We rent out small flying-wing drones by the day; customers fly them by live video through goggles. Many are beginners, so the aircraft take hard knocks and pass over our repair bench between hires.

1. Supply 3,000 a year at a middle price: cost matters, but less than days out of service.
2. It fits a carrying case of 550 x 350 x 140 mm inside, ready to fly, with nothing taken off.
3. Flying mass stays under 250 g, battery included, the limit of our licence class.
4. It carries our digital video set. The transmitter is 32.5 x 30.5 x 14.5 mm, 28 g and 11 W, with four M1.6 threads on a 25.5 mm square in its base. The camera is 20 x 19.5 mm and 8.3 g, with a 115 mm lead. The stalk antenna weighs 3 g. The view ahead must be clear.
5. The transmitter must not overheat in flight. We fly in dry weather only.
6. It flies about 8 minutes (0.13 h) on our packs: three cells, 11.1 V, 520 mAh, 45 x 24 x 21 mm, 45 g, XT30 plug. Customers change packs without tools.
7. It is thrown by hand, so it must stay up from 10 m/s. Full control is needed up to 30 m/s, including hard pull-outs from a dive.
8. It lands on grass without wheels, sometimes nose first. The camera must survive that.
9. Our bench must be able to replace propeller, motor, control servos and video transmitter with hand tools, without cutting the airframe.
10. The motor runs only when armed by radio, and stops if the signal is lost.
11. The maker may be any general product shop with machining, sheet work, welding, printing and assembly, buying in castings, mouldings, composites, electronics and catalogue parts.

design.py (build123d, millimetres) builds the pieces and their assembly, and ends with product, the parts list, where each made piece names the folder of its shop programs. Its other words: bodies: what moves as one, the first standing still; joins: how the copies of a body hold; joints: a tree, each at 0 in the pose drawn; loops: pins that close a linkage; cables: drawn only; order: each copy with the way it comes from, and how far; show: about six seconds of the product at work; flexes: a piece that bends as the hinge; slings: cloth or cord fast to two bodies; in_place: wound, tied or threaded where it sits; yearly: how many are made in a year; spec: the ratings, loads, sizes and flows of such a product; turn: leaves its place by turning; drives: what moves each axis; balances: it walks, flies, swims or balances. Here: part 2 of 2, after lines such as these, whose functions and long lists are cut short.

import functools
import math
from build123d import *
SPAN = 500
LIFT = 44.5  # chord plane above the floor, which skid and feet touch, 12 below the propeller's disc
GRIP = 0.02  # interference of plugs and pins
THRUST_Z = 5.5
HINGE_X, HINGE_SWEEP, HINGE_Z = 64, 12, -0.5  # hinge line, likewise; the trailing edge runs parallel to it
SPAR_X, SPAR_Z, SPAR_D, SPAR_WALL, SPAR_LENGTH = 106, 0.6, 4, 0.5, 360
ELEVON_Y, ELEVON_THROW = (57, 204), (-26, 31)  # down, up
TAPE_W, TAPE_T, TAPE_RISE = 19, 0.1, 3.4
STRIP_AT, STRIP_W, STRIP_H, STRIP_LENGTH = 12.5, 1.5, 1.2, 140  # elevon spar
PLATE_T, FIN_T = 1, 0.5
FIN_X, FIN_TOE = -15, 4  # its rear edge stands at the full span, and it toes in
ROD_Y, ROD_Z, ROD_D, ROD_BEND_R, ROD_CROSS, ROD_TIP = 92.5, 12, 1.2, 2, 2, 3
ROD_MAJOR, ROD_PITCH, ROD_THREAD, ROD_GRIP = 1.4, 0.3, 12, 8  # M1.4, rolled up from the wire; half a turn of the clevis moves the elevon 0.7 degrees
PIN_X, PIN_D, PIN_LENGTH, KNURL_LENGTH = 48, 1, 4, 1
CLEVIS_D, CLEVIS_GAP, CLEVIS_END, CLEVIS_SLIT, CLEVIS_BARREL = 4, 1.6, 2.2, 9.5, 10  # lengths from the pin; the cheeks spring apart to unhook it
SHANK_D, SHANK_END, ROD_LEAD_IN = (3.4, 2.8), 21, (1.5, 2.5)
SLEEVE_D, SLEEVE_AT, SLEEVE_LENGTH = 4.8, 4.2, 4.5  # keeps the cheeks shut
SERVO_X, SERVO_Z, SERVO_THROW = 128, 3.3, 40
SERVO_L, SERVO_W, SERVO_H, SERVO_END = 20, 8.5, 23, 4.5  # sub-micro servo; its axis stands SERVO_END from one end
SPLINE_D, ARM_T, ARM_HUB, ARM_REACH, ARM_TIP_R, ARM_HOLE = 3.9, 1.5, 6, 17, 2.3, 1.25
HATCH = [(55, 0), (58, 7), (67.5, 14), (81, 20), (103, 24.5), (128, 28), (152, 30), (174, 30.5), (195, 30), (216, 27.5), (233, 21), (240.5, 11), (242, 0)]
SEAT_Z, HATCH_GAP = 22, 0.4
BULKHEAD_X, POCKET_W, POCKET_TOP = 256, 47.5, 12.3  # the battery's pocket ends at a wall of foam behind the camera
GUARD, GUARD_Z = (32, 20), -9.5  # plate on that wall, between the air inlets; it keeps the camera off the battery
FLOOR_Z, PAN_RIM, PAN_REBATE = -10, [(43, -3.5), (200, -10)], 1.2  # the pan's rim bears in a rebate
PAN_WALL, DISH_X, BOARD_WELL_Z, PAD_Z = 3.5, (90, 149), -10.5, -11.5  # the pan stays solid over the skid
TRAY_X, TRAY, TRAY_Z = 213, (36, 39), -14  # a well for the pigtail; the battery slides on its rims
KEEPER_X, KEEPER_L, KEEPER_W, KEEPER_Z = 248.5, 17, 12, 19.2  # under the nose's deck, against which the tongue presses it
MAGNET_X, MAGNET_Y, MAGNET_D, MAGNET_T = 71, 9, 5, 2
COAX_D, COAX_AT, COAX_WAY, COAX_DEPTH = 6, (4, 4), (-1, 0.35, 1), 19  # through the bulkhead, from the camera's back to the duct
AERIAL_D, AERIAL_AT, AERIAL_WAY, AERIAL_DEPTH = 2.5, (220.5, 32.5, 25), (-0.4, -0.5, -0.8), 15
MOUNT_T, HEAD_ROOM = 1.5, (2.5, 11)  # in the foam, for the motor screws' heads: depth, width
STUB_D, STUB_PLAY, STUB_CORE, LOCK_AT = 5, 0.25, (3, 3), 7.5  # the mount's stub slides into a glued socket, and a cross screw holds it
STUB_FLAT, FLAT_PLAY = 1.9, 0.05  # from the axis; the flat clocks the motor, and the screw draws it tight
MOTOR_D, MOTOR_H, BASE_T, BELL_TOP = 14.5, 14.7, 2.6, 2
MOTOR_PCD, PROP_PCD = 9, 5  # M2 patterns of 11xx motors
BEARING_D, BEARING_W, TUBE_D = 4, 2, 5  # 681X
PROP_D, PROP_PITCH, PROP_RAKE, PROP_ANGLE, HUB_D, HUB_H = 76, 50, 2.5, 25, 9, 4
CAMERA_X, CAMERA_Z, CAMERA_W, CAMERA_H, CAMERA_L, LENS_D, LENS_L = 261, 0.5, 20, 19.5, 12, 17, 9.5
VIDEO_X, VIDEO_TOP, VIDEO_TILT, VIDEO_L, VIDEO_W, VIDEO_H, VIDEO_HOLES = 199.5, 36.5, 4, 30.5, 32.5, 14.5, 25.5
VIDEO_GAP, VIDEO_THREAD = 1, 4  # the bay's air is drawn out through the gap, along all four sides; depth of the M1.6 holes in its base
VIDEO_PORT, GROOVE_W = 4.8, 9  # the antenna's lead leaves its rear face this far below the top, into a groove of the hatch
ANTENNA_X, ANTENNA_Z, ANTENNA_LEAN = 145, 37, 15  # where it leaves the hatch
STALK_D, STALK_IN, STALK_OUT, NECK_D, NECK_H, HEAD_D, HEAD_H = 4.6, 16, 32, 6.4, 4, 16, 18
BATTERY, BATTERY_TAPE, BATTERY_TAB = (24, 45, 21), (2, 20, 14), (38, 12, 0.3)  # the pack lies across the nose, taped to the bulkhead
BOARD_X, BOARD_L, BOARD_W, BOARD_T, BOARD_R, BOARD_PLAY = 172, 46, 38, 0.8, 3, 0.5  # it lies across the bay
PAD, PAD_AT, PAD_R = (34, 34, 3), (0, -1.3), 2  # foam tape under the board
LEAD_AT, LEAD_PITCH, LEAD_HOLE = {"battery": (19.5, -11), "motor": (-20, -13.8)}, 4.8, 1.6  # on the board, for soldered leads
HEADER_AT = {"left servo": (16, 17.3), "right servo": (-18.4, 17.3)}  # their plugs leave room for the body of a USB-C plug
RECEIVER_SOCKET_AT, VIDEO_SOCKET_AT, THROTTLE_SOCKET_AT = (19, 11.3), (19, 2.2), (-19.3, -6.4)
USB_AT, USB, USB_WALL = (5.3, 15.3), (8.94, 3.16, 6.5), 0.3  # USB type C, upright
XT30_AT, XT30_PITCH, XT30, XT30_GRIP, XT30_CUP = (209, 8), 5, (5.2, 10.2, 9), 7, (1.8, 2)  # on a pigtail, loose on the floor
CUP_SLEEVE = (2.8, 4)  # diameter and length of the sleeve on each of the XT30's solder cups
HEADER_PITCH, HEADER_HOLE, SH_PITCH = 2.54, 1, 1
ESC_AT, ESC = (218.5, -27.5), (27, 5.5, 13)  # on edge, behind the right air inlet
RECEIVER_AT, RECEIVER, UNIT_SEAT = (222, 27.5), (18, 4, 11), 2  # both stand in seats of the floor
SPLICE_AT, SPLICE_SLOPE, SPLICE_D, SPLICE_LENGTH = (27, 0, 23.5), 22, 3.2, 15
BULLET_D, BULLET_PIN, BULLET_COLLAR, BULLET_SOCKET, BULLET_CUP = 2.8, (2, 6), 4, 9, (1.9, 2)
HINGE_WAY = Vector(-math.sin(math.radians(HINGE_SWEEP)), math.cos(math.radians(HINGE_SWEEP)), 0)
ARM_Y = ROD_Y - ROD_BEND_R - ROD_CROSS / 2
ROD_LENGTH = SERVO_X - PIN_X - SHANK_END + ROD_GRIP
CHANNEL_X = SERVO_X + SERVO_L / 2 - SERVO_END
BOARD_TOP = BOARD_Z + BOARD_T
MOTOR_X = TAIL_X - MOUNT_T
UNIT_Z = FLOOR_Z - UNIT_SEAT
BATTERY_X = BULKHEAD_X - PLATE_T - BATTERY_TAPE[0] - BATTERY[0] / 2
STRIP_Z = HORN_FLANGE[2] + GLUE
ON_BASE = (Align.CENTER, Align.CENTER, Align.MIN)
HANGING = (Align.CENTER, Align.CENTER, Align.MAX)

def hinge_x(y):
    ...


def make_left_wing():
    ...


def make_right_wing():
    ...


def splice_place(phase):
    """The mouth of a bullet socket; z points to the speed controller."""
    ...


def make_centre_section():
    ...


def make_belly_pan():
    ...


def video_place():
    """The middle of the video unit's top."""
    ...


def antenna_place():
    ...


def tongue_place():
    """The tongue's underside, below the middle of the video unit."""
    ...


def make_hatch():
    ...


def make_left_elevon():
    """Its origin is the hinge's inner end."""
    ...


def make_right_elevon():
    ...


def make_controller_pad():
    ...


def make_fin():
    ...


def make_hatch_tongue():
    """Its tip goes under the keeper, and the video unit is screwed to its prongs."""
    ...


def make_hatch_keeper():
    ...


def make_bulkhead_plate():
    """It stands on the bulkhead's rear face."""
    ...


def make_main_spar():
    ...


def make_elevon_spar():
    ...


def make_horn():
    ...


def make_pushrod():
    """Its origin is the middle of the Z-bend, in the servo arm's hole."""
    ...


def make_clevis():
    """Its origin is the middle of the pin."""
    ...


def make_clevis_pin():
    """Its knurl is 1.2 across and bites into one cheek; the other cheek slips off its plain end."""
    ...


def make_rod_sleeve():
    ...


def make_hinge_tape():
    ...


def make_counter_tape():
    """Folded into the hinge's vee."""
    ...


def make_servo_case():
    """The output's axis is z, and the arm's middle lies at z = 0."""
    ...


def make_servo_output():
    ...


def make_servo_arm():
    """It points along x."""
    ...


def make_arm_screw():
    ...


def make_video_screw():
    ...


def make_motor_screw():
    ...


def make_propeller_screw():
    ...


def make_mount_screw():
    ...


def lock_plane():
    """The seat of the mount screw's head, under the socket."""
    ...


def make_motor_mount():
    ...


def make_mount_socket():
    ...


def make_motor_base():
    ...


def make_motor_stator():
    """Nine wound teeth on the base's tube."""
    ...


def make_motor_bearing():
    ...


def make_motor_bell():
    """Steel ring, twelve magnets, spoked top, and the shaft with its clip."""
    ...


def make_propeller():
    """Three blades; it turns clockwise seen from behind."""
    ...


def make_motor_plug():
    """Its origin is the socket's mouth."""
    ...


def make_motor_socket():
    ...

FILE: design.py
def make_splice_sleeve():
    """Shrunk on one socket; its skirt covers the plug's collar."""
    with BuildPart() as sleeve:
        with BuildSketch(Plane.XY.offset(-BULLET_COLLAR - 1)):
            Circle(SPLICE_D / 2)
            Circle(BULLET_D / 2 + GRIP, mode=Mode.SUBTRACT)
        extrude(amount=SPLICE_LENGTH)
    return sleeve.part


# ---------------------------------------------------------------- video

def make_camera():
    """It looks along z from its back."""
    with BuildPart() as camera:
        with BuildSketch():
            RectangleRounded(CAMERA_W, CAMERA_H, 2.5)
        extrude(amount=CAMERA_L)
        Cylinder(LENS_D / 2, CAMERA_L + LENS_L, align=ON_BASE)
        chamfer(camera.edges().sort_by(Axis.Z)[-1], 0.8)
        with Locations((0, 0, CAMERA_L + LENS_L)):
            Hole(LENS_D / 2 - 2, 0.8)
        with Locations((0, 0, CAMERA_L + LENS_L - 12)):
            Sphere(11.9, arc_size1=65, align=None)  # front glass
        with Locations(Plane.YZ.offset(CAMERA_W / 2), Plane.YZ.offset(-CAMERA_W / 2)):
            with Locations((0, 3.5), (0, 8.5)):
                Cylinder(1, 4, mode=Mode.SUBTRACT)  # M2 side holes
    return camera.part


def make_video_unit():
    """Its top lies at z = 0."""
    with BuildPart() as unit:
        with BuildSketch():
            RectangleRounded(VIDEO_L, VIDEO_W, 2)
        extrude(amount=-VIDEO_H)
        chamfer(unit.edges().group_by(Axis.Z)[-1], 0.5)
        with Locations((6.5 - VIDEO_L / 2, 0, 0)):
            Box(0.6, VIDEO_W, 1, mode=Mode.SUBTRACT)  # seam of the cover over the antenna's plugs
        with GridLocations(VIDEO_HOLES, VIDEO_HOLES, 2, 2):
            CounterBoreHole(0.6, 1.4, 0.4, 1.2)  # heads of the case's screws
        with Locations(Plane.YX.offset(VIDEO_H)):
            with GridLocations(VIDEO_HOLES, VIDEO_HOLES, 2, 2):
                Hole(0.8, VIDEO_THREAD)  # M1.6
    return unit.part


def make_hot_mark():
    """Warning triangle on the video unit's top."""
    with BuildPart() as mark:
        with BuildSketch():
            RegularPolygon(8, 3)
        extrude(amount=TAPE_T)
    return mark.part


def make_video_antenna():
    """Its origin is where it leaves the hatch."""
    neck, head, top = STALK_OUT, STALK_OUT + NECK_H, STALK_OUT + NECK_H + HEAD_H
    with BuildPart() as antenna:
        with BuildSketch(Plane.XZ) as outline:
            Polygon((0, -STALK_IN), (STALK_D / 2, -STALK_IN), (STALK_D / 2, neck), (NECK_D / 2, neck), (NECK_D / 2, head), (HEAD_D / 2 + 0.5, head),
                    (HEAD_D / 2 + 0.5, head + 1), (HEAD_D / 2, head + 1.2), (HEAD_D / 2 - 0.2, top), (0, top), align=None)
            fillet(outline.vertices().sort_by_distance((HEAD_D / 2, top))[0], 2.2)
        revolve(axis=Axis.Z)
    return antenna.part


# ---------------------------------------------------------------- electrics

def make_flight_controller():
    with BuildPart() as board:
        with BuildSketch():
            RectangleRounded(BOARD_L, BOARD_W, BOARD_R)
            with Locations(*LEAD_AT.values()):
                with GridLocations(0, LEAD_PITCH, 1, 2):
                    Circle(LEAD_HOLE / 2, mode=Mode.SUBTRACT)
            with Locations(*HEADER_AT.values()):
                with GridLocations(HEADER_PITCH, 0, 3, 1):
                    Circle(HEADER_HOLE / 2, mode=Mode.SUBTRACT)
        extrude(amount=BOARD_T)
    return board.part


def xt30_section(inset):
    """Square at plus and chamfered at minus, which keys the plug."""
    with BuildSketch() as section:
        Rectangle(XT30[0] - 2 * inset, XT30[1] - 2 * inset)
        chamfer(section.vertices().group_by(Axis.Y)[0], 1.4 - inset / 2)
    return section.sketch


def make_power_socket():
    with BuildPart() as socket:
        extrude(xt30_section(0), amount=XT30[2])
        with BuildSketch(Plane.XY.offset(XT30[2])):
            add(xt30_section(0.6))
        extrude(amount=-5.5, mode=Mode.SUBTRACT)
        with GridLocations(0, XT30_PITCH, 1, 2):
            Cylinder(XT30_CUP[0] / 2, XT30_CUP[1], align=HANGING)
    return socket.part


def make_cup_sleeve():
    """Shrunk over a solder cup and the end of its lead, which lie ahead of the fuses."""
    with BuildPart() as sleeve:
        with BuildSketch():
            Circle(CUP_SLEEVE[0] / 2)
            Circle(XT30_CUP[0] / 2 + GRIP, mode=Mode.SUBTRACT)
        extrude(amount=-CUP_SLEEVE[1])
    return sleeve.part


def make_power_plug():
    """Its origin is the socket's mouth."""
    with BuildPart() as plug:
        extrude(xt30_section(0), amount=XT30_GRIP)
        extrude(xt30_section(0.6 - GRIP / 2), amount=-5.3)
        with Locations(*((side * XT30[0] / 2, 0, z) for side in (1, -1) for z in (2, 3.5, 5))):
            Box(0.6, 5, 0.7, mode=Mode.SUBTRACT)  # grip
    return plug.part


def make_pin_header():
    with BuildPart() as header:
        Box(3 * HEADER_PITCH, HEADER_PITCH, HEADER_PITCH, align=ON_BASE)
        with Locations((0, 0, -2)):
            with GridLocations(HEADER_PITCH, 0, 3, 1):
                Box(0.64, 0.64, 8 + HEADER_PITCH, align=ON_BASE)
    return header.part


def make_servo_plug():
    with BuildPart() as plug:
        Box(3 * HEADER_PITCH + 0.3, HEADER_PITCH + 0.1, 14, align=ON_BASE)
        chamfer(plug.edges().filter_by(Axis.Z).group_by(Axis.Y)[0], 0.6)  # 5 V is the middle pole, so a plug turned round does no harm
        with GridLocations(HEADER_PITCH, 0, 3, 1):
            Box(0.64 - GRIP, 0.64 - GRIP, 7, align=ON_BASE, mode=Mode.SUBTRACT)
    return plug.part


def sh_socket(poles):
    """JST SH, top entry."""
    with BuildPart() as socket:
        Box(2.9, poles * SH_PITCH + 2, 4.2, align=ON_BASE)
        with Locations((0, 0, 1.2)):
            Box(1.9, poles * SH_PITCH + 1, 3, align=ON_BASE, mode=Mode.SUBTRACT)
    return socket.part


def sh_plug(poles):
    with BuildPart() as plug:
        with Locations((0, 0, 1.3)):
            Box(1.9 + GRIP, poles * SH_PITCH + 1 + GRIP, 2.9, align=ON_BASE)
        with Locations((0, 0, 4.2)):
            Box(2.8, poles * SH_PITCH + 3, 2, align=ON_BASE)
    return plug.part


def make_receiver_socket():
    return sh_socket(4)


def make_receiver_plug():
    return sh_plug(4)


def make_video_socket():
    return sh_socket(6)


def make_video_plug():
    return sh_plug(6)


def make_throttle_socket():
    return sh_socket(2)


def make_throttle_plug():
    return sh_plug(2)


def make_usb_socket():
    with BuildPart() as socket:
        with BuildSketch():
            RectangleRounded(*USB[:2], 1.3)
        extrude(amount=USB[2])
        with BuildSketch(Plane.XY.offset(USB[2])):
            RectangleRounded(USB[0] - 2 * USB_WALL, USB[1] - 2 * USB_WALL, 1)
            Rectangle(6.7, 0.7, mode=Mode.SUBTRACT)  # tongue
        extrude(amount=1 - USB[2], mode=Mode.SUBTRACT)
    return socket.part


def sleeved(size, radius, along=Axis.X):
    """A unit in its shrink sleeve."""
    with BuildPart() as unit:
        Box(*size, align=ON_BASE)
        fillet(unit.edges().filter_by(along), radius)
    return unit.part


def make_battery():
    return sleeved(BATTERY, 2.5, Axis.Y)


def make_speed_controller():
    return sleeved(ESC, 1.5)


def make_receiver():
    return sleeved(RECEIVER, 0.6)


def make_battery_tape():
    with BuildPart() as tape:
        Box(*BATTERY_TAPE, align=ON_BASE)
    return tape.part


def make_battery_tab():
    """Stuck on the pack; its free end draws the pack off the bulkhead."""
    with BuildPart() as tab:
        Box(*BATTERY_TAB, align=(Align.MAX, Align.CENTER, Align.MIN))
    return tab.part


def make_magnet():
    with BuildPart() as magnet:
        Cylinder(MAGNET_D / 2, MAGNET_T, align=ON_BASE)
        chamfer(magnet.edges().filter_by(GeomType.CIRCLE), 0.15)
    return magnet.part


# ---------------------------------------------------------------- places

AIRFRAME = Location((0, 0, LIFT))
SIDES = (1, -1)  # left, right: copies are numbered in this order
PHASES = (-1, 0, 1)
MOTOR = AIRFRAME * Plane(origin=(MOTOR_X, 0, THRUST_Z), x_dir=(0, 1, 0), z_dir=(-1, 0, 0)).location
ROTOR = MOTOR * Rot(0, 0, -PROP_ANGLE)
XT30_Z = TRAY_Z + XT30[0] / 2
PIGTAIL = AIRFRAME * Plane(origin=(*XT30_AT, XT30_Z), x_dir=(0, 0, -1), z_dir=(0, -1, 0)).location


def at(x, y, z, turn=(0, 0, 0)):
    return AIRFRAME * Location((x, y, z), turn)


def servo_place(side):
    return at(SERVO_X, side * ARM_Y, SERVO_Z, (-90 * side, 0, 0))


def hinge_middle(side):
    y = sum(ELEVON_Y) / 2
    return at(hinge_x(y), side * y, HINGE_Z, (0, 0, side * HINGE_SWEEP))


def fin_place(side):
    return at(FIN_X, side * SPAN / 2, 0, (0, 0, -side * FIN_TOE)) * Rot(90, 0, 0) * Pos(0, 0, 0 if side > 0 else -FIN_T)


def on_board(spot, z=0):
    return at(BOARD_X, 0, BOARD_TOP + z, (0, 0, 90)) * Pos(*spot)


if __name__ == "__main__":
    fin, horn, strip, tape = make_fin(), make_horn(), make_elevon_spar(), make_hinge_tape()
    rod, clevis, pin, sleeve = make_pushrod(), make_clevis(), make_clevis_pin(), make_rod_sleeve()
    case, output, arm, arm_screw = make_servo_case(), make_servo_output(), make_servo_arm(), make_arm_screw()
    bearing, motor_screw, propeller_screw, magnet = make_motor_bearing(), make_motor_screw(), make_propeller_screw(), make_magnet()
    header, servo_plug, counter_tape, video_screw = make_pin_header(), make_servo_plug(), make_counter_tape(), make_video_screw()
    motor_plug, motor_socket, splice_sleeve, cup_sleeve = make_motor_plug(), make_motor_socket(), make_splice_sleeve(), make_cup_sleeve()
    assembly = Compound(children=[
        AIRFRAME * make_centre_section(),  # Centre section-1
        AIRFRAME * make_left_wing(),  # Left wing-1
        AIRFRAME * make_right_wing(),  # Right wing-1
        AIRFRAME * make_belly_pan(),  # Belly pan-1
        at(SPAR_X, 0, SPAR_Z) * make_main_spar(),  # Main spar-1
        *[fin_place(side) * fin for side in SIDES],  # Fin
        at(hinge_x(ELEVON_Y[0]), ELEVON_Y[0], HINGE_Z) * make_left_elevon(),  # Left elevon-1
        at(hinge_x(ELEVON_Y[0]), -ELEVON_Y[0], HINGE_Z) * make_right_elevon(),  # Right elevon-1
        *[Pos(-STRIP_AT, 0, STRIP_Z) * hinge_middle(side) * strip for side in SIDES],  # Elevon spar
        *[hinge_middle(side) * tape for side in SIDES],  # Hinge tape
        *[hinge_middle(side) * counter_tape for side in SIDES],  # Counter tape
        *[at(PIN_X, side * ROD_Y, ROD_Z, (90, 0, 0)) * horn for side in SIDES],  # Horn
        *[at(SERVO_X, side * ARM_Y, ROD_Z, (90 - 90 * side, 0, 0)) * rod for side in SIDES],  # Pushrod
        *[at(PIN_X, side * ROD_Y, ROD_Z) * clevis for side in SIDES],  # Clevis
        *[at(PIN_X, side * (ROD_Y + PIN_LENGTH / 2), ROD_Z, (90 * side, 0, 0)) * pin for side in SIDES],  # Clevis pin
        *[at(PIN_X + SLEEVE_AT, side * ROD_Y, ROD_Z) * sleeve for side in SIDES],  # Rod sleeve
        *[servo_place(side) * case for side in SIDES],  # Servo case
        *[servo_place(side) * output for side in SIDES],  # Servo output
        *[servo_place(side) * Rot(0, 0, -90 * side) * arm for side in SIDES],  # Servo arm
        *[servo_place(side) * Pos(0, 0, ARM_T / 2) * arm_screw for side in SIDES],  # Arm screw
        MOTOR * make_mount_socket(),  # Mount socket-1
        MOTOR * make_motor_mount(),  # Motor mount-1
        MOTOR * lock_plane().location * make_mount_screw(),  # Mount screw-1
        MOTOR * make_motor_base(),  # Motor base-1
        MOTOR * make_motor_stator(),  # Motor stator-1
        *[MOTOR * Pos(0, 0, z) * bearing for z in (1.5, MOTOR_H - BELL_TOP - 0.3 - BEARING_W)],  # Motor bearing
        ROTOR * make_motor_bell(),  # Motor bell-1
        *[MOTOR * place * Pos(0, 0, -MOUNT_T) * Rot(180, 0, 0) * motor_screw for place in PolarLocations(MOTOR_PCD / 2, 4, 45)],  # Motor screw
        ROTOR * Pos(0, 0, MOTOR_H) * make_propeller(),  # Propeller-1
        *[ROTOR * Pos(side * PROP_PCD / 2, 0, MOTOR_H + HUB_H) * propeller_screw for side in SIDES],  # Propeller screw
        *[AIRFRAME * splice_place(k) * motor_plug for k in PHASES],  # Motor plug
        *[AIRFRAME * splice_place(k) * motor_socket for k in PHASES],  # Motor socket
        *[AIRFRAME * splice_place(k) * splice_sleeve for k in PHASES],  # Splice sleeve
        AIRFRAME * make_hatch(),  # Hatch-1
        AIRFRAME * tongue_place() * make_hatch_tongue(),  # Hatch tongue-1
        at(KEEPER_X, 0, KEEPER_Z) * make_hatch_keeper(),  # Hatch keeper-1
        *[at(MAGNET_X, side * MAGNET_Y, z) * magnet for z in (SEAT_Z - MAGNET_T, SEAT_Z) for side in SIDES],  # Magnet
        AIRFRAME * Plane.YZ.location * Pos(0, CAMERA_Z, CAMERA_X) * make_camera(),  # Camera-1
        AIRFRAME * video_place() * make_video_unit(),  # Video unit-1
        AIRFRAME * video_place() * make_hot_mark(),  # Hot mark-1
        *[AIRFRAME * tongue_place() * place * Rot(180, 0, 0) * video_screw for place in GridLocations(VIDEO_HOLES, VIDEO_HOLES, 2, 2)],  # Video screw
        AIRFRAME * antenna_place() * make_video_antenna(),  # Video antenna-1
        on_board(PAD_AT, PAD_Z - BOARD_TOP) * make_controller_pad(),  # Controller pad-1
        on_board((0, 0), -BOARD_T) * make_flight_controller(),  # Flight controller-1
        PIGTAIL * make_power_socket(),  # Power socket-1
        *[PIGTAIL * Pos(0, side * XT30_PITCH / 2, 0) * cup_sleeve for side in SIDES],  # Cup sleeve
        PIGTAIL * Pos(0, 0, XT30[2]) * make_power_plug(),  # Power plug-1
        *[on_board(spot) * header for spot in HEADER_AT.values()],  # Pin header
        *[on_board(spot, HEADER_PITCH) * servo_plug for spot in HEADER_AT.values()],  # Servo plug
        on_board(RECEIVER_SOCKET_AT) * make_receiver_socket(),  # Receiver socket-1
        on_board(RECEIVER_SOCKET_AT) * make_receiver_plug(),  # Receiver plug-1
        on_board(VIDEO_SOCKET_AT) * make_video_socket(),  # Video socket-1
        on_board(VIDEO_SOCKET_AT) * make_video_plug(),  # Video plug-1
        on_board(THROTTLE_SOCKET_AT) * make_throttle_socket(),  # Throttle socket-1
        on_board(THROTTLE_SOCKET_AT) * make_throttle_plug(),  # Throttle plug-1
        on_board(USB_AT) * make_usb_socket(),  # USB socket-1
        at(*ESC_AT, UNIT_Z) * make_speed_controller(),  # Speed controller-1
        at(*RECEIVER_AT, UNIT_Z) * make_receiver(),  # Receiver-1
        at(BULKHEAD_X - PLATE_T, 0, GUARD_Z) * make_bulkhead_plate(),  # Bulkhead plate-1
        at(BULKHEAD_X - PLATE_T - BATTERY_TAPE[0] / 2, 0, FLOOR_Z + 2) * make_battery_tape(),  # Battery tape-1
        at(BATTERY_X, 0, FLOOR_Z) * make_battery(),  # Battery-1
        at(BATTERY_X + BATTERY[0] / 4, 0, FLOOR_Z + BATTERY[2]) * make_battery_tab(),  # Battery tab-1
    ])


def spot(x, y, z):
    """A point of the airframe, as it stands above the floor."""
    return [round(x, 2), round(y, 2), round(z + LIFT, 2)]


def cable(d, finish, *corners, bend=3.6):
    """A lead along straights of the airframe, rounded at each corner to bend x d."""
    path = [Vector(p) for p in corners]
    through = [(path[0], path[1] - path[0])]
    for a, b, c in zip(path, path[1:], path[2:]):
        room = min((b - a).length * (0.98 if a is path[0] else 0.49), (c - b).length * (0.98 if c is path[-1] else 0.49))
        back = min(bend * d * math.tan(math.radians((b - a).get_angle(c - b)) / 2), room)
        through += [(b - (b - a).normalized() * back, b - a), (b + (c - b).normalized() * back, c - b)]
    through.append((path[-1], path[-1] - path[-2]))
    return {"d": d, "finish": finish, "through": [["airframe", spot(*p), [round(v, 3) for v in way.normalized()]] for p, way in through]}


def rising(on, top, over, dx=0, dy=0):
    """The first two corners of a lead that leaves a plug on the board upward."""
    return [(BOARD_X - on[1] + dx, on[0] + dy, z) for z in (top, over)]


def tapped(d, pitch, spots, mouth, end):
    return [{"male": False, "d": d, "pitch": pitch, "from": [x, y, mouth], "to": [x, y, end]} for x, y in spots]


def put(*copies, way=(0, 0, 1), travel=60):
    return {"put": list(copies), "from": list(way), "travel": travel}


def made(folder, material, finish):
    return {"folder": folder, "material": material, "finish": finish}


def bought(name, material, finish, grams, **more):
    return {"bought": name, "material": material, "finish": finish, "grams": grams, **more}


WINGS = [(1, 1, "left", "Left"), (2, -1, "right", "Right")]  # copy number, side, names
EPP, CARBON = ("foam", "#f1f0ec plastic"), ("phenolic laminate", "#1b1a1a plastic")
SERVO = "hobby servo sub-micro 5.5 g, digital, metal gears, 5 V, 0.1 N m"
OUTRUNNER = "brushless outrunner motor 1108, 5200 KV, shaft 1.5, 12.6 V 12 A"
MOUNT_HOLES = [(a * MOTOR_PCD / 2 / math.sqrt(2), b * MOTOR_PCD / 2 / math.sqrt(2)) for a in SIDES for b in SIDES]
FORE, AFT, DOWN = (1, 0, 0), (-1, 0, 0), (0, 0, -1)
SPLICE_WAY, VIDEO_WAY = (-1, 0, math.tan(math.radians(SPLICE_SLOPE))), (-math.tan(math.radians(VIDEO_TILT)), 0, -1)
PLUG_TOP, SH_TOP = BOARD_TOP + HEADER_PITCH + 14, BOARD_TOP + 6.2
ESC_TOP, ESC_REAR, BATTERY_REAR = UNIT_Z + ESC[2], ESC_AT[0] - ESC[0] / 2, BATTERY_X - BATTERY[0] / 2
HIGH_RUN = 14  # z at which leads cross the bay
POLES_AT = [(-1, "red rubber"), (1, "black rubber")]
BATTERY_DRAW = 34  # back along the floor, then straight up, ahead of the controller
SERVO_CORES = [(-1, "#e08020 rubber"), (0, "red rubber"), (1, "#5a3018 rubber")]  # signal, 5 V, ground
AERIAL_TOP = (213.5, 33.5, 47)
ANTENNA_FOOT = [tuple((antenna_place() * Pos(0, 0, -STALK_IN - more)).position) for more in (0, 8.5)]
VIDEO_LEADS = [tuple((video_place() * Pos(*port)).position) for port in ((-6, 5, -VIDEO_H), (1, -6, -VIDEO_H), (-VIDEO_L / 2, 0, -VIDEO_PORT))]  # controller, camera, antenna
PHASE_LEADS = [(k, *(tuple((splice_place(k) * Pos(0, 0, z)).position) for z in (-BULLET_COLLAR - 9, BULLET_CUP[1] - BULLET_COLLAR, BULLET_SOCKET - BULLET_CUP[1], BULLET_SOCKET + 6)))
               for k in PHASES]  # crest of the motor's lead, both solder cups, and where the other lead turns

product = {
    "name": "FPV flying wing",
    "yearly": 3000,
    "pieces": {
        "Centre section": made("centre_section", *EPP),
        "Belly pan": made("belly_pan", *EPP),
        "Left wing": made("left_wing", *EPP),
        "Right wing": made("right_wing", *EPP),
        "Left elevon": made("left_elevon", *EPP),
        "Right elevon": made("right_elevon", *EPP),
        "Hatch": made("hatch", *EPP),
        "Fin": made("fin", *CARBON),
        "Horn": made("horn", "PA6-GF30", "#1b1a1a plastic"),
        "Hatch tongue": made("hatch_tongue", *CARBON),
        "Hatch keeper": made("hatch_keeper", *CARBON),
        "Bulkhead plate": made("bulkhead_plate", *CARBON),
        "Main spar": made("main_spar", *CARBON),
        "Elevon spar": made("elevon_spar", *CARBON),
        "Pushrod": made("pushrod", "stainless spring steel 301", "blackened steel") | {"threads": [
            {"male": True, "d": ROD_MAJOR, "pitch": ROD_PITCH, "from": [-ROD_LENGTH, ROD_Y - ARM_Y, 0], "to": [ROD_THREAD - ROD_LENGTH, ROD_Y - ARM_Y, 0]}]},
        "Clevis": made("clevis", "PA6", "#4a4a4c plastic") | {"threads": [
            {"male": False, "d": ROD_MAJOR, "pitch": ROD_PITCH, "from": [SHANK_END - ROD_LEAD_IN[1], 0, 0], "to": [CLEVIS_SLIT, 0, 0]}]},
        "Motor mount": made("motor_mount", "PA6-GF30", "#3a3a3c plastic") | {"threads": [
            {"male": False, "d": 2, "pitch": 0.4, "from": [0, STUB_FLAT, -MOUNT_T - LOCK_AT], "to": [0, -STUB_D / 2, -MOUNT_T - LOCK_AT]}]},
        "Mount socket": made("mount_socket", "PA6-GF30", "#3a3a3c plastic"),
        "Mount screw": {"bought": "ISO4762 M2x6"},  # all screws carry a nylon patch against shaking loose
        "Controller pad": made("controller_pad", "foam", "black plastic"),
        "Flight controller": made("flight_controller", "FR4", "green plastic"),
        "Hinge tape": bought("self-adhesive hinge tape, soft polyurethane film, 19 x 0.1", "TPU", "white plastic", 0.33, flexible=True),
        "Counter tape": bought("self-adhesive woven polyester ribbon with selvedges, 8 x 0.1", "webbing", "white plastic", 0.1, flexible=True),
        "Clevis pin": bought("pin 1 x 4 with one knurled end, stainless", "stainless steel 304", "steel", 0.02),
        "Rod sleeve": bought("clevis keeper, silicone tube 3.5 x 0.5", "silicone", "#d8d0cc rubber", 0.03),
        "Servo case": bought(SERVO, "PA6-GF30", "#2a2624 plastic", 4.9),
        "Servo output": bought(SERVO, "brass", "brass", 0.4, threads=tapped(1.6, 0.35, [(0, 0)], ARM_T / 2 - 1, ARM_T / 2 - 4)),
        "Servo arm": bought(SERVO, "acetal (POM)", "white plastic", 0.2),
        "Arm screw": {"bought": "ISO4762 M1.6x3"},
        "Motor base": bought(OUTRUNNER, "aluminium 7075-T6", "black anodised", 1.2, threads=tapped(2, 0.4, MOUNT_HOLES, 0, BASE_T)),
        "Motor stator": bought(OUTRUNNER, "copper on silicon steel", "copper", 3.4),
        "Motor bearing": bought(OUTRUNNER, "bearing steel", "steel", 0.1),
        "Motor bell": bought(OUTRUNNER, "aluminium and steel", "#24364f paint", 3.4,
                             threads=tapped(2, 0.4, [(side * PROP_PCD / 2, 0) for side in SIDES], MOTOR_H, MOTOR_H - BELL_TOP)),
        "Motor screw": {"bought": "ISO4762 M2x4"},
        "Propeller": bought("propeller 3 x 2 inch, three blades, bore 1.5, T-mount", "PC", "#ece4d8 plastic", 1.4),
        "Propeller screw": {"bought": "ISO4762 M2x6"},
        "Motor plug": bought("bullet connector 2 mm, plug, gold-plated, 25 A", "brass", "brass", 0.15),
        "Motor socket": bought("bullet connector 2 mm, socket, gold-plated, 25 A", "brass", "brass", 0.2),
        "Splice sleeve": bought("adhesive-lined heat-shrink tube 4.8 / 2.4, clear", "polyolefin", "clear", 0.04),
        "Magnet": {"bought": "MAGNET 5x2"},
        "Camera": bought("digital FPV camera, 20 mm, with coaxial lead 115 long", "aluminium and glass", "black plastic", 8.3),
        "Video unit": bought("digital video transmitter 5.8 GHz, 7.4 to 26.4 V, 11 W, in a metal case", "aluminium", "black anodised", 28,
                             threads=tapped(1.6, 0.35, [(a * VIDEO_HOLES / 2, b * VIDEO_HOLES / 2) for a in SIDES for b in SIDES], -VIDEO_H, VIDEO_THREAD - VIDEO_H)),
        "Video screw": {"bought": "ISO4762 M1.6x4"},
        "Hot mark": bought("self-adhesive polyester label, hot-surface warning triangle, 14 mm", "PET", "yellow plastic", 0.01),
        "Video antenna": bought("video antenna 5.8 GHz, stalk, two U.FL plugs", "ABS", "#2b2b2e plastic", 3),
        "Power socket": bought("XT30U-M cable connector, 15 A", "PA6 and brass", "yellow plastic", 0.9),
        "Cup sleeve": bought("adhesive-lined heat-shrink tube 3 / 1, black", "polyolefin", "black plastic", 0.02),
        "Power plug": bought("XT30U-F cable plug, 15 A", "PA6 and brass", "yellow plastic", 1),
        "Pin header": bought("header strip, three square pins at 2.54 mm, 3 A", "PBT and brass", "black plastic", 0.18),
        "Servo plug": bought("servo plug, 3 poles, 2.54 mm pitch, 3 A", "PBT and brass", "black plastic", 0.3),
        "Receiver socket": bought("JST SH socket BM04B-SRSS-TB, 1 A", "PA6 and brass", "#e8e0c8 plastic", 0.1),
        "Receiver plug": bought("JST SH plug SHR-04V-S-B, 1 A", "PA6 and brass", "white plastic", 0.05),
        "Video socket": bought("JST SH socket BM06B-SRSS-TB, 1 A", "PA6 and brass", "#e8e0c8 plastic", 0.12),
        "Video plug": bought("JST SH plug SHR-06V-S-B, 1 A", "PA6 and brass", "white plastic", 0.07),
        "Throttle socket": bought("JST SH socket BM02B-SRSS-TB, 1 A", "PA6 and brass", "#e8e0c8 plastic", 0.07),
        "Throttle plug": bought("JST SH plug SHR-02V-S-B, 1 A", "PA6 and brass", "white plastic", 0.03),
        "USB socket": bought("USB-C socket GT-USB-7051, upright, 16 poles", "stainless steel 304", "steel", 0.4),
        "Speed controller": bought("brushless speed controller 20 A, 2 to 4 cells, with low-voltage cut-off, sleeved", "FR4", "#202848 plastic", 4.5),
        "Receiver": bought("radio-control receiver 2.4 GHz, serial output, 5 V 0.1 A, sleeved", "FR4", "black plastic", 1.5),
        "Battery tape": bought("self-adhesive hook-and-loop tape, 20 wide, mated", "PA6", "black plastic", 0.2),
        "Battery tab": bought("self-adhesive cloth tape, 12 wide, folded on itself", "PET", "red plastic", 0.1, flexible=True),
        "Battery": bought("lithium polymer battery pack, 3 cells, 11.1 V 520 mAh 80 C, short type", "lithium polymer", "#30343c plastic", 45),
    },
    "bodies": {
        "airframe": [],
        "rotor": ["Motor bell-1", "Propeller-1", "Propeller screw-1", "Propeller screw-2"],
        **{f"{name} arm": [f"Servo output-{n}", f"Servo arm-{n}", f"Arm screw-{n}"] for n, _, name, _ in WINGS},
        **{f"{name} rod": [f"Pushrod-{n}", f"Clevis-{n}", f"Clevis pin-{n}", f"Rod sleeve-{n}"] for n, _, name, _ in WINGS},
        **{f"{name} elevon": [f"{title} elevon-1", f"Elevon spar-{n}", f"Horn-{n}"] for n, _, name, title in WINGS},
    },

    # Glue on foam is a flexible contact adhesive, which also primes it for the tapes.
    # Servos, camera, the connectors' sleeves, speed controller and receiver sit in hot glue, which peels; the video unit is screwed.
    "joins": [
        *[[a, b, "glue"] for n, _, _, title in WINGS for a, b in (
            (f"{title} wing-1", "Centre section-1"), ("Main spar-1", f"{title} wing-1"), (f"Fin-{n}", f"{title} wing-1"),
            ("Mount socket-1", f"{title} wing-1"), (f"Servo case-{n}", f"{title} wing-1"),
            *((f"{tape} tape-{n}", f"{title} {part}-1") for tape in ("Hinge", "Counter") for part in ("wing", "elevon")),
            (f"Elevon spar-{n}", f"{title} elevon-1"), (f"Horn-{n}", f"{title} elevon-1"),
            (f"Magnet-{n}", "Centre section-1"), (f"Magnet-{n + 2}", "Hatch-1"))],
        *[[copy, "Centre section-1", "glue"] for copy in ("Belly pan-1", "Main spar-1", "Hatch keeper-1", "Camera-1", "Bulkhead plate-1")],
        *[[copy, "Belly pan-1", "glue"] for copy in ("Controller pad-1", "Speed controller-1", "Receiver-1")],
        *[[copy, "Hatch-1", "glue"] for copy in ("Hatch tongue-1", "Video antenna-1")],
        *[[f"Splice sleeve-{n}", copy, "glue"] for n in (1, 2, 3) for copy in (f"Motor socket-{n}", "Centre section-1")],
        *[[f"Cup sleeve-{n}", "Power socket-1", "glue"] for n in (1, 2)],
        ["Flight controller-1", "Controller pad-1", "glue"],
        ["Battery tab-1", "Battery-1", "glue"],
        ["Battery tape-1", "Bulkhead plate-1", "glue"],
        ["Hot mark-1", "Video unit-1", "glue"],
        ["Battery-1", "Battery tape-1", "glue"],  # only the loop half; it parts from the hook half at each change of battery
        *[[f"{piece}-{n}", f"Clevis-{n}", "press"] for piece in ("Clevis pin", "Rod sleeve") for n in (1, 2)],
        *[[f"Magnet-{n}", f"Magnet-{n + 2}", "magnet"] for n in (1, 2)],
        *[[copy, "Flight controller-1", "solder"] for copy in ("Pin header-1", "Pin header-2", "Receiver socket-1", "Video socket-1", "Throttle socket-1", "USB socket-1")],
        ["Power socket-1", "Belly pan-1", "rests"],
        # Plugs are held by their spring contacts, and pull off by hand
        *[[f"{name} plug-1", f"{name} socket-1", "press"] for name in ("Power", "Receiver", "Video", "Throttle")],
        *[[f"Motor plug-{n}", f"Motor socket-{n}", "press"] for n in (1, 2, 3)],
        *[[f"Servo plug-{n}", f"Pin header-{n}", "press"] for n in (1, 2)],
    ],
    "joints": [
        {"name": "propeller", "type": "hinge", "on": "airframe", "moves": "rotor", "at": spot(MOTOR_X, 0, THRUST_Z), "axis": [1, 0, 0]},
        *[joint for n, side, name, _ in WINGS for joint in (
            {"name": f"{name} servo", "type": "hinge", "on": "airframe", "moves": f"{name} arm", "at": spot(SERVO_X, side * ARM_Y, SERVO_Z),
             "axis": [0, 1, 0], "range": [-SERVO_THROW, SERVO_THROW]},
            {"name": f"{name} Z-bend", "type": "ball", "on": f"{name} arm", "moves": f"{name} rod", "at": spot(SERVO_X, side * ARM_Y, ROD_Z), "axis": [0, 1, 0]},
            {"name": f"{name} elevon", "type": "hinge", "on": "airframe", "moves": f"{name} elevon", "at": spot(hinge_x(ROD_Y), side * ROD_Y, HINGE_Z),
             "axis": [side * HINGE_WAY.X, HINGE_WAY.Y, 0], "range": list(ELEVON_THROW), "flexes": f"Hinge tape-{n}"})],
    ],
    "slings": [[f"Counter tape-{n}", "airframe", f"{name} elevon"] for n, _, name, _ in WINGS],
    "loops": [{"between": [f"{name} rod", f"{name} elevon"], "type": "ball", "at": spot(PIN_X, side * ROD_Y, ROD_Z), "axis": [0, 1, 0]} for _, side, name, _ in WINGS],
    "drives": [
        {"joint": "propeller", "by": ["Motor stator-1", "Motor bell-1"], "rated": 0.014, "peak": 0.022, "speed": 240000},
        *[{"joint": f"{name} servo", "by": [f"Servo case-{n}", f"Servo output-{n}"], "rated": 0.033, "peak": 0.1, "speed": 600} for n, _, name, _ in WINGS],
    ],
    # It flies: 8.5 dm2 of wing stall at about 8.5 m/s, and the propeller gives about 2.7 N at 12 A. The battery's pocket fixes the balance at
    #   x = 159, 18 % of the mean chord and 7 % ahead of the neutral point. With the elevons neutral the reflex trims it at about 14 m/s.
    # Cooling: air from the nose's inlets and the slots under the wing roots passes the speed controller and all faces of the video unit,
    #   which at 15 m/s runs about 45 K above the air.
    "balances": True,
    # Battery: 3 cells, 11.1 V, 14 A at most; the XT30 plug, on a pigtail of 20 AWG, is the only isolator. On the controller it meets two fuses.
    #   20 A: the speed controller (12 A, soldered leads of 20 AWG), whose cut-off keeps the cells from deep discharge.
    #   3 A: the video unit (1 A, 6-pole lead, which also carries its serial link) and the 5 V rail; they outlive a short at the motor.
    #   The pack is charged outside, through a balance lead that isn't drawn
    # 5 V rail: the controller's step-down converter, 2 A: two servos (0.6 A each at stall, three cores) and the receiver (0.1 A, 4-pole lead).
    # 3.3 V rail: the controller's linear regulator, 0.15 A: processor, gyroscope, accelerometer and barometer. The USB socket, for set-up and firmware, feeds this rail only.
    #   A TVS array at that socket guards both data lines and VBUS against static discharge.
    # Motor: three phase leads of 20 AWG and bullet connectors from the speed controller, which also senses the rotor and brakes it.
    #   Its throttle comes by two cores and a keyed 2-pole plug, which fits no other socket.
    # Servos hold their own drivers and potentiometers. Camera and antenna hang on the video unit by coaxial leads.
    # Stop: the transmitter's arming switch, or loss of its signal, cuts the throttle. Throws and trims are set through the radio link.
    # Start: the armed motor stays still until the accelerometer has felt the throw and the blades have cleared the fingers.
    # Heat: the controller holds the video unit at lowest power whenever the aircraft isn't flying, and never in the air.
    "cables": [
        *[cable(1.8, colour, *rising(LEAD_AT["battery"], BOARD_TOP, 7 - 1.3 * k, k * LEAD_PITCH / 2),
                *((XT30_AT[0] - k * XT30_PITCH / 2, y, z) for y, z in ((17.5, 7 - 1.3 * k), (17.5, XT30_Z), (XT30_AT[1] + XT30_CUP[1], XT30_Z)))) for k, colour in POLES_AT],
        *[cable(1.8, colour, (BATTERY_REAR, -18, 6 + 1.3 * k),
                *((XT30_AT[0] - k * XT30_PITCH / 2, y, z) for y, z in ((-18, 6 + 1.3 * k), (-18, XT30_Z), (XT30_AT[1] - XT30[2] - XT30_GRIP, XT30_Z)))) for k, colour in POLES_AT],
        *[cable(1.8, colour, *rising(LEAD_AT["motor"], BOARD_TOP, -1.1 - k, k * LEAD_PITCH / 2),
                *((x, ESC_AT[1] + 1, -1.1 - k) for x in (198 + k, ESC_REAR))) for k, colour in POLES_AT],
        *[cable(0.8, colour, *rising(THROTTLE_SOCKET_AT, SH_TOP, 5 - k / 2, k * SH_PITCH / 2), (197, ESC_AT[1], 5 - k / 2),
                *((ESC_REAR + 5 - k / 2, ESC_AT[1], z) for z in (5 - k / 2, ESC_TOP))) for k, colour in ((-1, "white rubber"), (1, "black rubber"))],
        *[cable(1.4, "black rubber", (MOTOR_X - BASE_T / 2, 1.5 * k, THRUST_Z + MOTOR_D / 2 - 0.2), (2.6, 1.5 * k, 15.5), (10, 1.5 * k, 22.5), crest, cup, bend=5)
          for k, crest, cup, _, _ in PHASE_LEADS],
        *[cable(1.8, "black rubber", cup, turn, (60, 2 * k, 8.5), (84, 2 * k, 8.5), (112, 1.5 * k - 16, 8 + 1.5 * k), (140, -30, 6 + 2 * k),
                *((x, ESC_AT[1] - 1.3, 2 * k - 6.5) for x in (190, ESC_REAR)), bend=5) for k, _, _, cup, turn in PHASE_LEADS],
        *[cable(1, colour, *rising(HEADER_AT[f"{name} servo"], PLUG_TOP, HIGH_RUN - 1.5 * side * k, dy=k * HEADER_PITCH),
                *((CHANNEL_X + 1.3 * side * k, side * y, z) for y, z in ((22, HIGH_RUN - 1.5 * side * k), (22, -0.4), (59, -0.4), (65, 2), (ARM_Y - SERVO_H, 2))))
          for _, side, name, _ in WINGS for k, colour in SERVO_CORES],
        cable(1.6, "yellow rubber", *rising(RECEIVER_SOCKET_AT, SH_TOP, 4), (174, 30, 4),
              *((x, RECEIVER_AT[1], -6) for x in (200, RECEIVER_AT[0] - RECEIVER[0] / 2))),
        # Both leads to the video unit have slack, so that the hatch can lie on the left wing.
        cable(2, "grey rubber", *rising(VIDEO_SOCKET_AT, SH_TOP, 5), (169.8, -8, 5), (148, -8, 5), (148, 7, 7), (*VIDEO_LEADS[0][:2], 11), VIDEO_LEADS[0]),
        cable(2, "black rubber", (CAMERA_X, *COAX_AT), *((x, y, HIGH_RUN) for x, y in ((252, 7.5), (238, 11), (216, 18), (VIDEO_LEADS[1][0], 18), VIDEO_LEADS[1][:2])), VIDEO_LEADS[1]),
        cable(1.6, "black rubber", *ANTENNA_FOOT, (165, 0, 13.2), (173, 0, VIDEO_LEADS[2][2]), VIDEO_LEADS[2]),
        cable(0.9, "black rubber", (RECEIVER_AT[0] - 7, RECEIVER_AT[1], UNIT_Z + RECEIVER[2]), *(tuple(Vector(AERIAL_AT) + Vector(AERIAL_WAY) * t) for t in (14, -2)),
              (219.5, 33.5, 38), AERIAL_TOP, bend=7),
        cable(0.5, "steel", AERIAL_TOP, (207, 33.5, 54.5), (198, 33.5, 57.5), (190, 33.5, 53.5), bend=40),  # the aerial's bare quarter wave
    ],
    "order": [
        put("Centre section-1"),
        put("Hatch keeper-1", way=DOWN, travel=50),
        {"put": ["Bulkhead plate-1"], "path": [[-3, 0, 0], [0, 0, -40]]},
        {"put": ["Battery tape-1"], "path": [[-3, 0, 0], [0, 0, -40]]},
        *[put(f"{title} wing-1", way=(0, side, 0)) for _, side, _, title in WINGS],
        put("Main spar-1", way=DOWN, travel=30),
        # The socket is glued in with the motor locked in it, and the mount's plate against the tail's face is its stop.
        {"group": "motor", "steps": [
            put("Motor base-1", "Motor stator-1", "Motor bearing-1", "Motor bearing-2", "Motor bell-1"),
            put("Motor mount-1", way=FORE, travel=20),
            put(*(f"Motor screw-{n}" for n in (1, 2, 3, 4)), way=FORE, travel=25),
            put("Mount socket-1", way=FORE, travel=25),
            put("Mount screw-1", way=DOWN, travel=20)]},
        put("@motor", way=AFT, travel=30),
        *[step for n, side, name, title in WINGS for step in (
            {"group": f"{name} servo", "steps": [  # it is centred on a tester before its arm goes on
                put(f"Servo case-{n}", f"Servo output-{n}"),
                put(f"Servo arm-{n}", way=(0, side, 0), travel=10),
                put(f"Arm screw-{n}", way=(0, side, 0), travel=10)]},
            put(f"@{name} servo", travel=30),
            {"put": [f"Pushrod-{n}"], "in_place": "threaded"},  # its Z-bend is hooked through the arm's hole by hand
            {"group": f"{name} clevis", "steps": [put(f"Clevis-{n}"), put(f"Rod sleeve-{n}", way=FORE, travel=20)]},
            put(f"@{name} clevis", way=AFT),
            {"group": f"{name} elevon", "steps": [put(f"{title} elevon-1"), put(f"Elevon spar-{n}", way=DOWN, travel=10), put(f"Horn-{n}", way=DOWN, travel=25)]},
            put(f"@{name} elevon", way=AFT),
            put(f"Hinge tape-{n}", way=DOWN, travel=20),
            {"put": [f"Counter tape-{n}"], "in_place": "threaded"},  # slid under the horn's lip, with the elevon folded down
            put(f"Clevis pin-{n}", way=(0, side, 0), travel=15),  # first the clevis is turned on its thread until the elevon stands neutral
            put(f"Fin-{n}", way=(0, side, 0), travel=20))],
        put("Magnet-1", "Magnet-2"),
        put("Camera-1", way=FORE, travel=40),
        {"group": "controller", "steps": [
            put("Flight controller-1"),
            put("Pin header-1", "Pin header-2", "Receiver socket-1", "Video socket-1", "Throttle socket-1", "USB socket-1", travel=15)]},
        {"group": "belly", "steps": [
            put("Belly pan-1"),
            put("Controller pad-1", "Speed controller-1", "Receiver-1"),
            put("@controller"),
            put("Receiver plug-1", "Throttle plug-1")]},
        put("@belly", way=DOWN),
        put("Servo plug-1", "Servo plug-2", "Video plug-1"),
        *[step for n in (1, 2, 3) for step in (
            {"group": f"phase {n}", "steps": [put(f"Motor socket-{n}"), put(f"Splice sleeve-{n}", way=SPLICE_WAY, travel=20), put(f"Motor plug-{n}", way=SPLICE_WAY, travel=20)]},
            put(f"@phase {n}"))],
        put("Propeller-1", way=AFT, travel=20),
        put("Propeller screw-1", "Propeller screw-2", way=AFT, travel=15),
        {"group": "battery", "steps": [put("Battery-1"), put("Battery tab-1")]},
        {"put": ["@battery"], "path": [[-BATTERY_DRAW, 0, 0], [0, 0, 60]]},
        {"group": "pigtail", "steps": [
            put("Power socket-1"),
            put("Cup sleeve-1", "Cup sleeve-2", way=(0, 1, 0), travel=10),
            put("Power plug-1", way=(0, -1, 0), travel=15)]},  # mated between two hands, above the bay
        put("@pigtail"),
        {"group": "video", "steps": [put("Video unit-1"), put("Hot mark-1", travel=15), put("Hatch tongue-1", way=VIDEO_WAY, travel=15), put(*(f"Video screw-{n}" for n in (1, 2, 3, 4)), way=VIDEO_WAY, travel=15)]},
        {"group": "hatch", "steps": [
            put("Hatch-1"),
            put("Magnet-3", "Magnet-4", way=DOWN, travel=15),
            put("Video antenna-1", way=(-math.tan(math.radians(ANTENNA_LEAN)), 0, 1), travel=30),
            put("@video", way=DOWN, travel=30)]},  # its three leads are plugged in first
        {"put": ["@hatch"], "turn": {"at": spot(HATCH[-1][0], 0, SEAT_Z), "axis": [0, 1, 0], "angle": 10}, "path": [[-9, 0, 1.2], [-2, 0, 50]]},
    ],
    "show": [
        {"move": {"propeller": 720}, "seconds": 1},
        {"move": {"propeller": 1800, "left servo": SERVO_THROW, "right servo": SERVO_THROW}, "seconds": 1, "steady": True},  # climb
        {"move": {"propeller": 2880, "left servo": -SERVO_THROW, "right servo": -SERVO_THROW}, "seconds": 1, "steady": True},  # dive
        {"move": {"propeller": 3960, "left servo": SERVO_THROW, "right servo": -SERVO_THROW}, "seconds": 1, "steady": True},  # roll left
        {"move": {"propeller": 5040, "left servo": -SERVO_THROW, "right servo": SERVO_THROW}, "seconds": 1, "steady": True},  # roll right
        {"move": {"propeller": 6120, "left servo": 0, "right servo": 0}, "seconds": 1, "steady": True},
    ],
    "spec": {
        "grams": 250,
        "size": [300, SPAN, None],
        "volts": 11.1,
        "run_hours": 0.13,
        # At 30 m/s and full throw the air puts 19 N mm on each elevon, and its tapes 4.
        "work": [{"drive": f"{name} servo", "by": "motor", "out": f"{name} elevon", "travel": 50, "newtons": 23, "rated": 33} for _, _, name, _ in WINGS],
        "loads": [
            {"on": "Motor mount-1", "newtons": 3, "way": list(FORE), "at": spot(MOTOR_X, 0, THRUST_Z)},  # full thrust
            *[{"joint": f"{name} servo", "newton_metres": 0.1} for _, _, name, _ in WINGS]],  # stall
    },
}
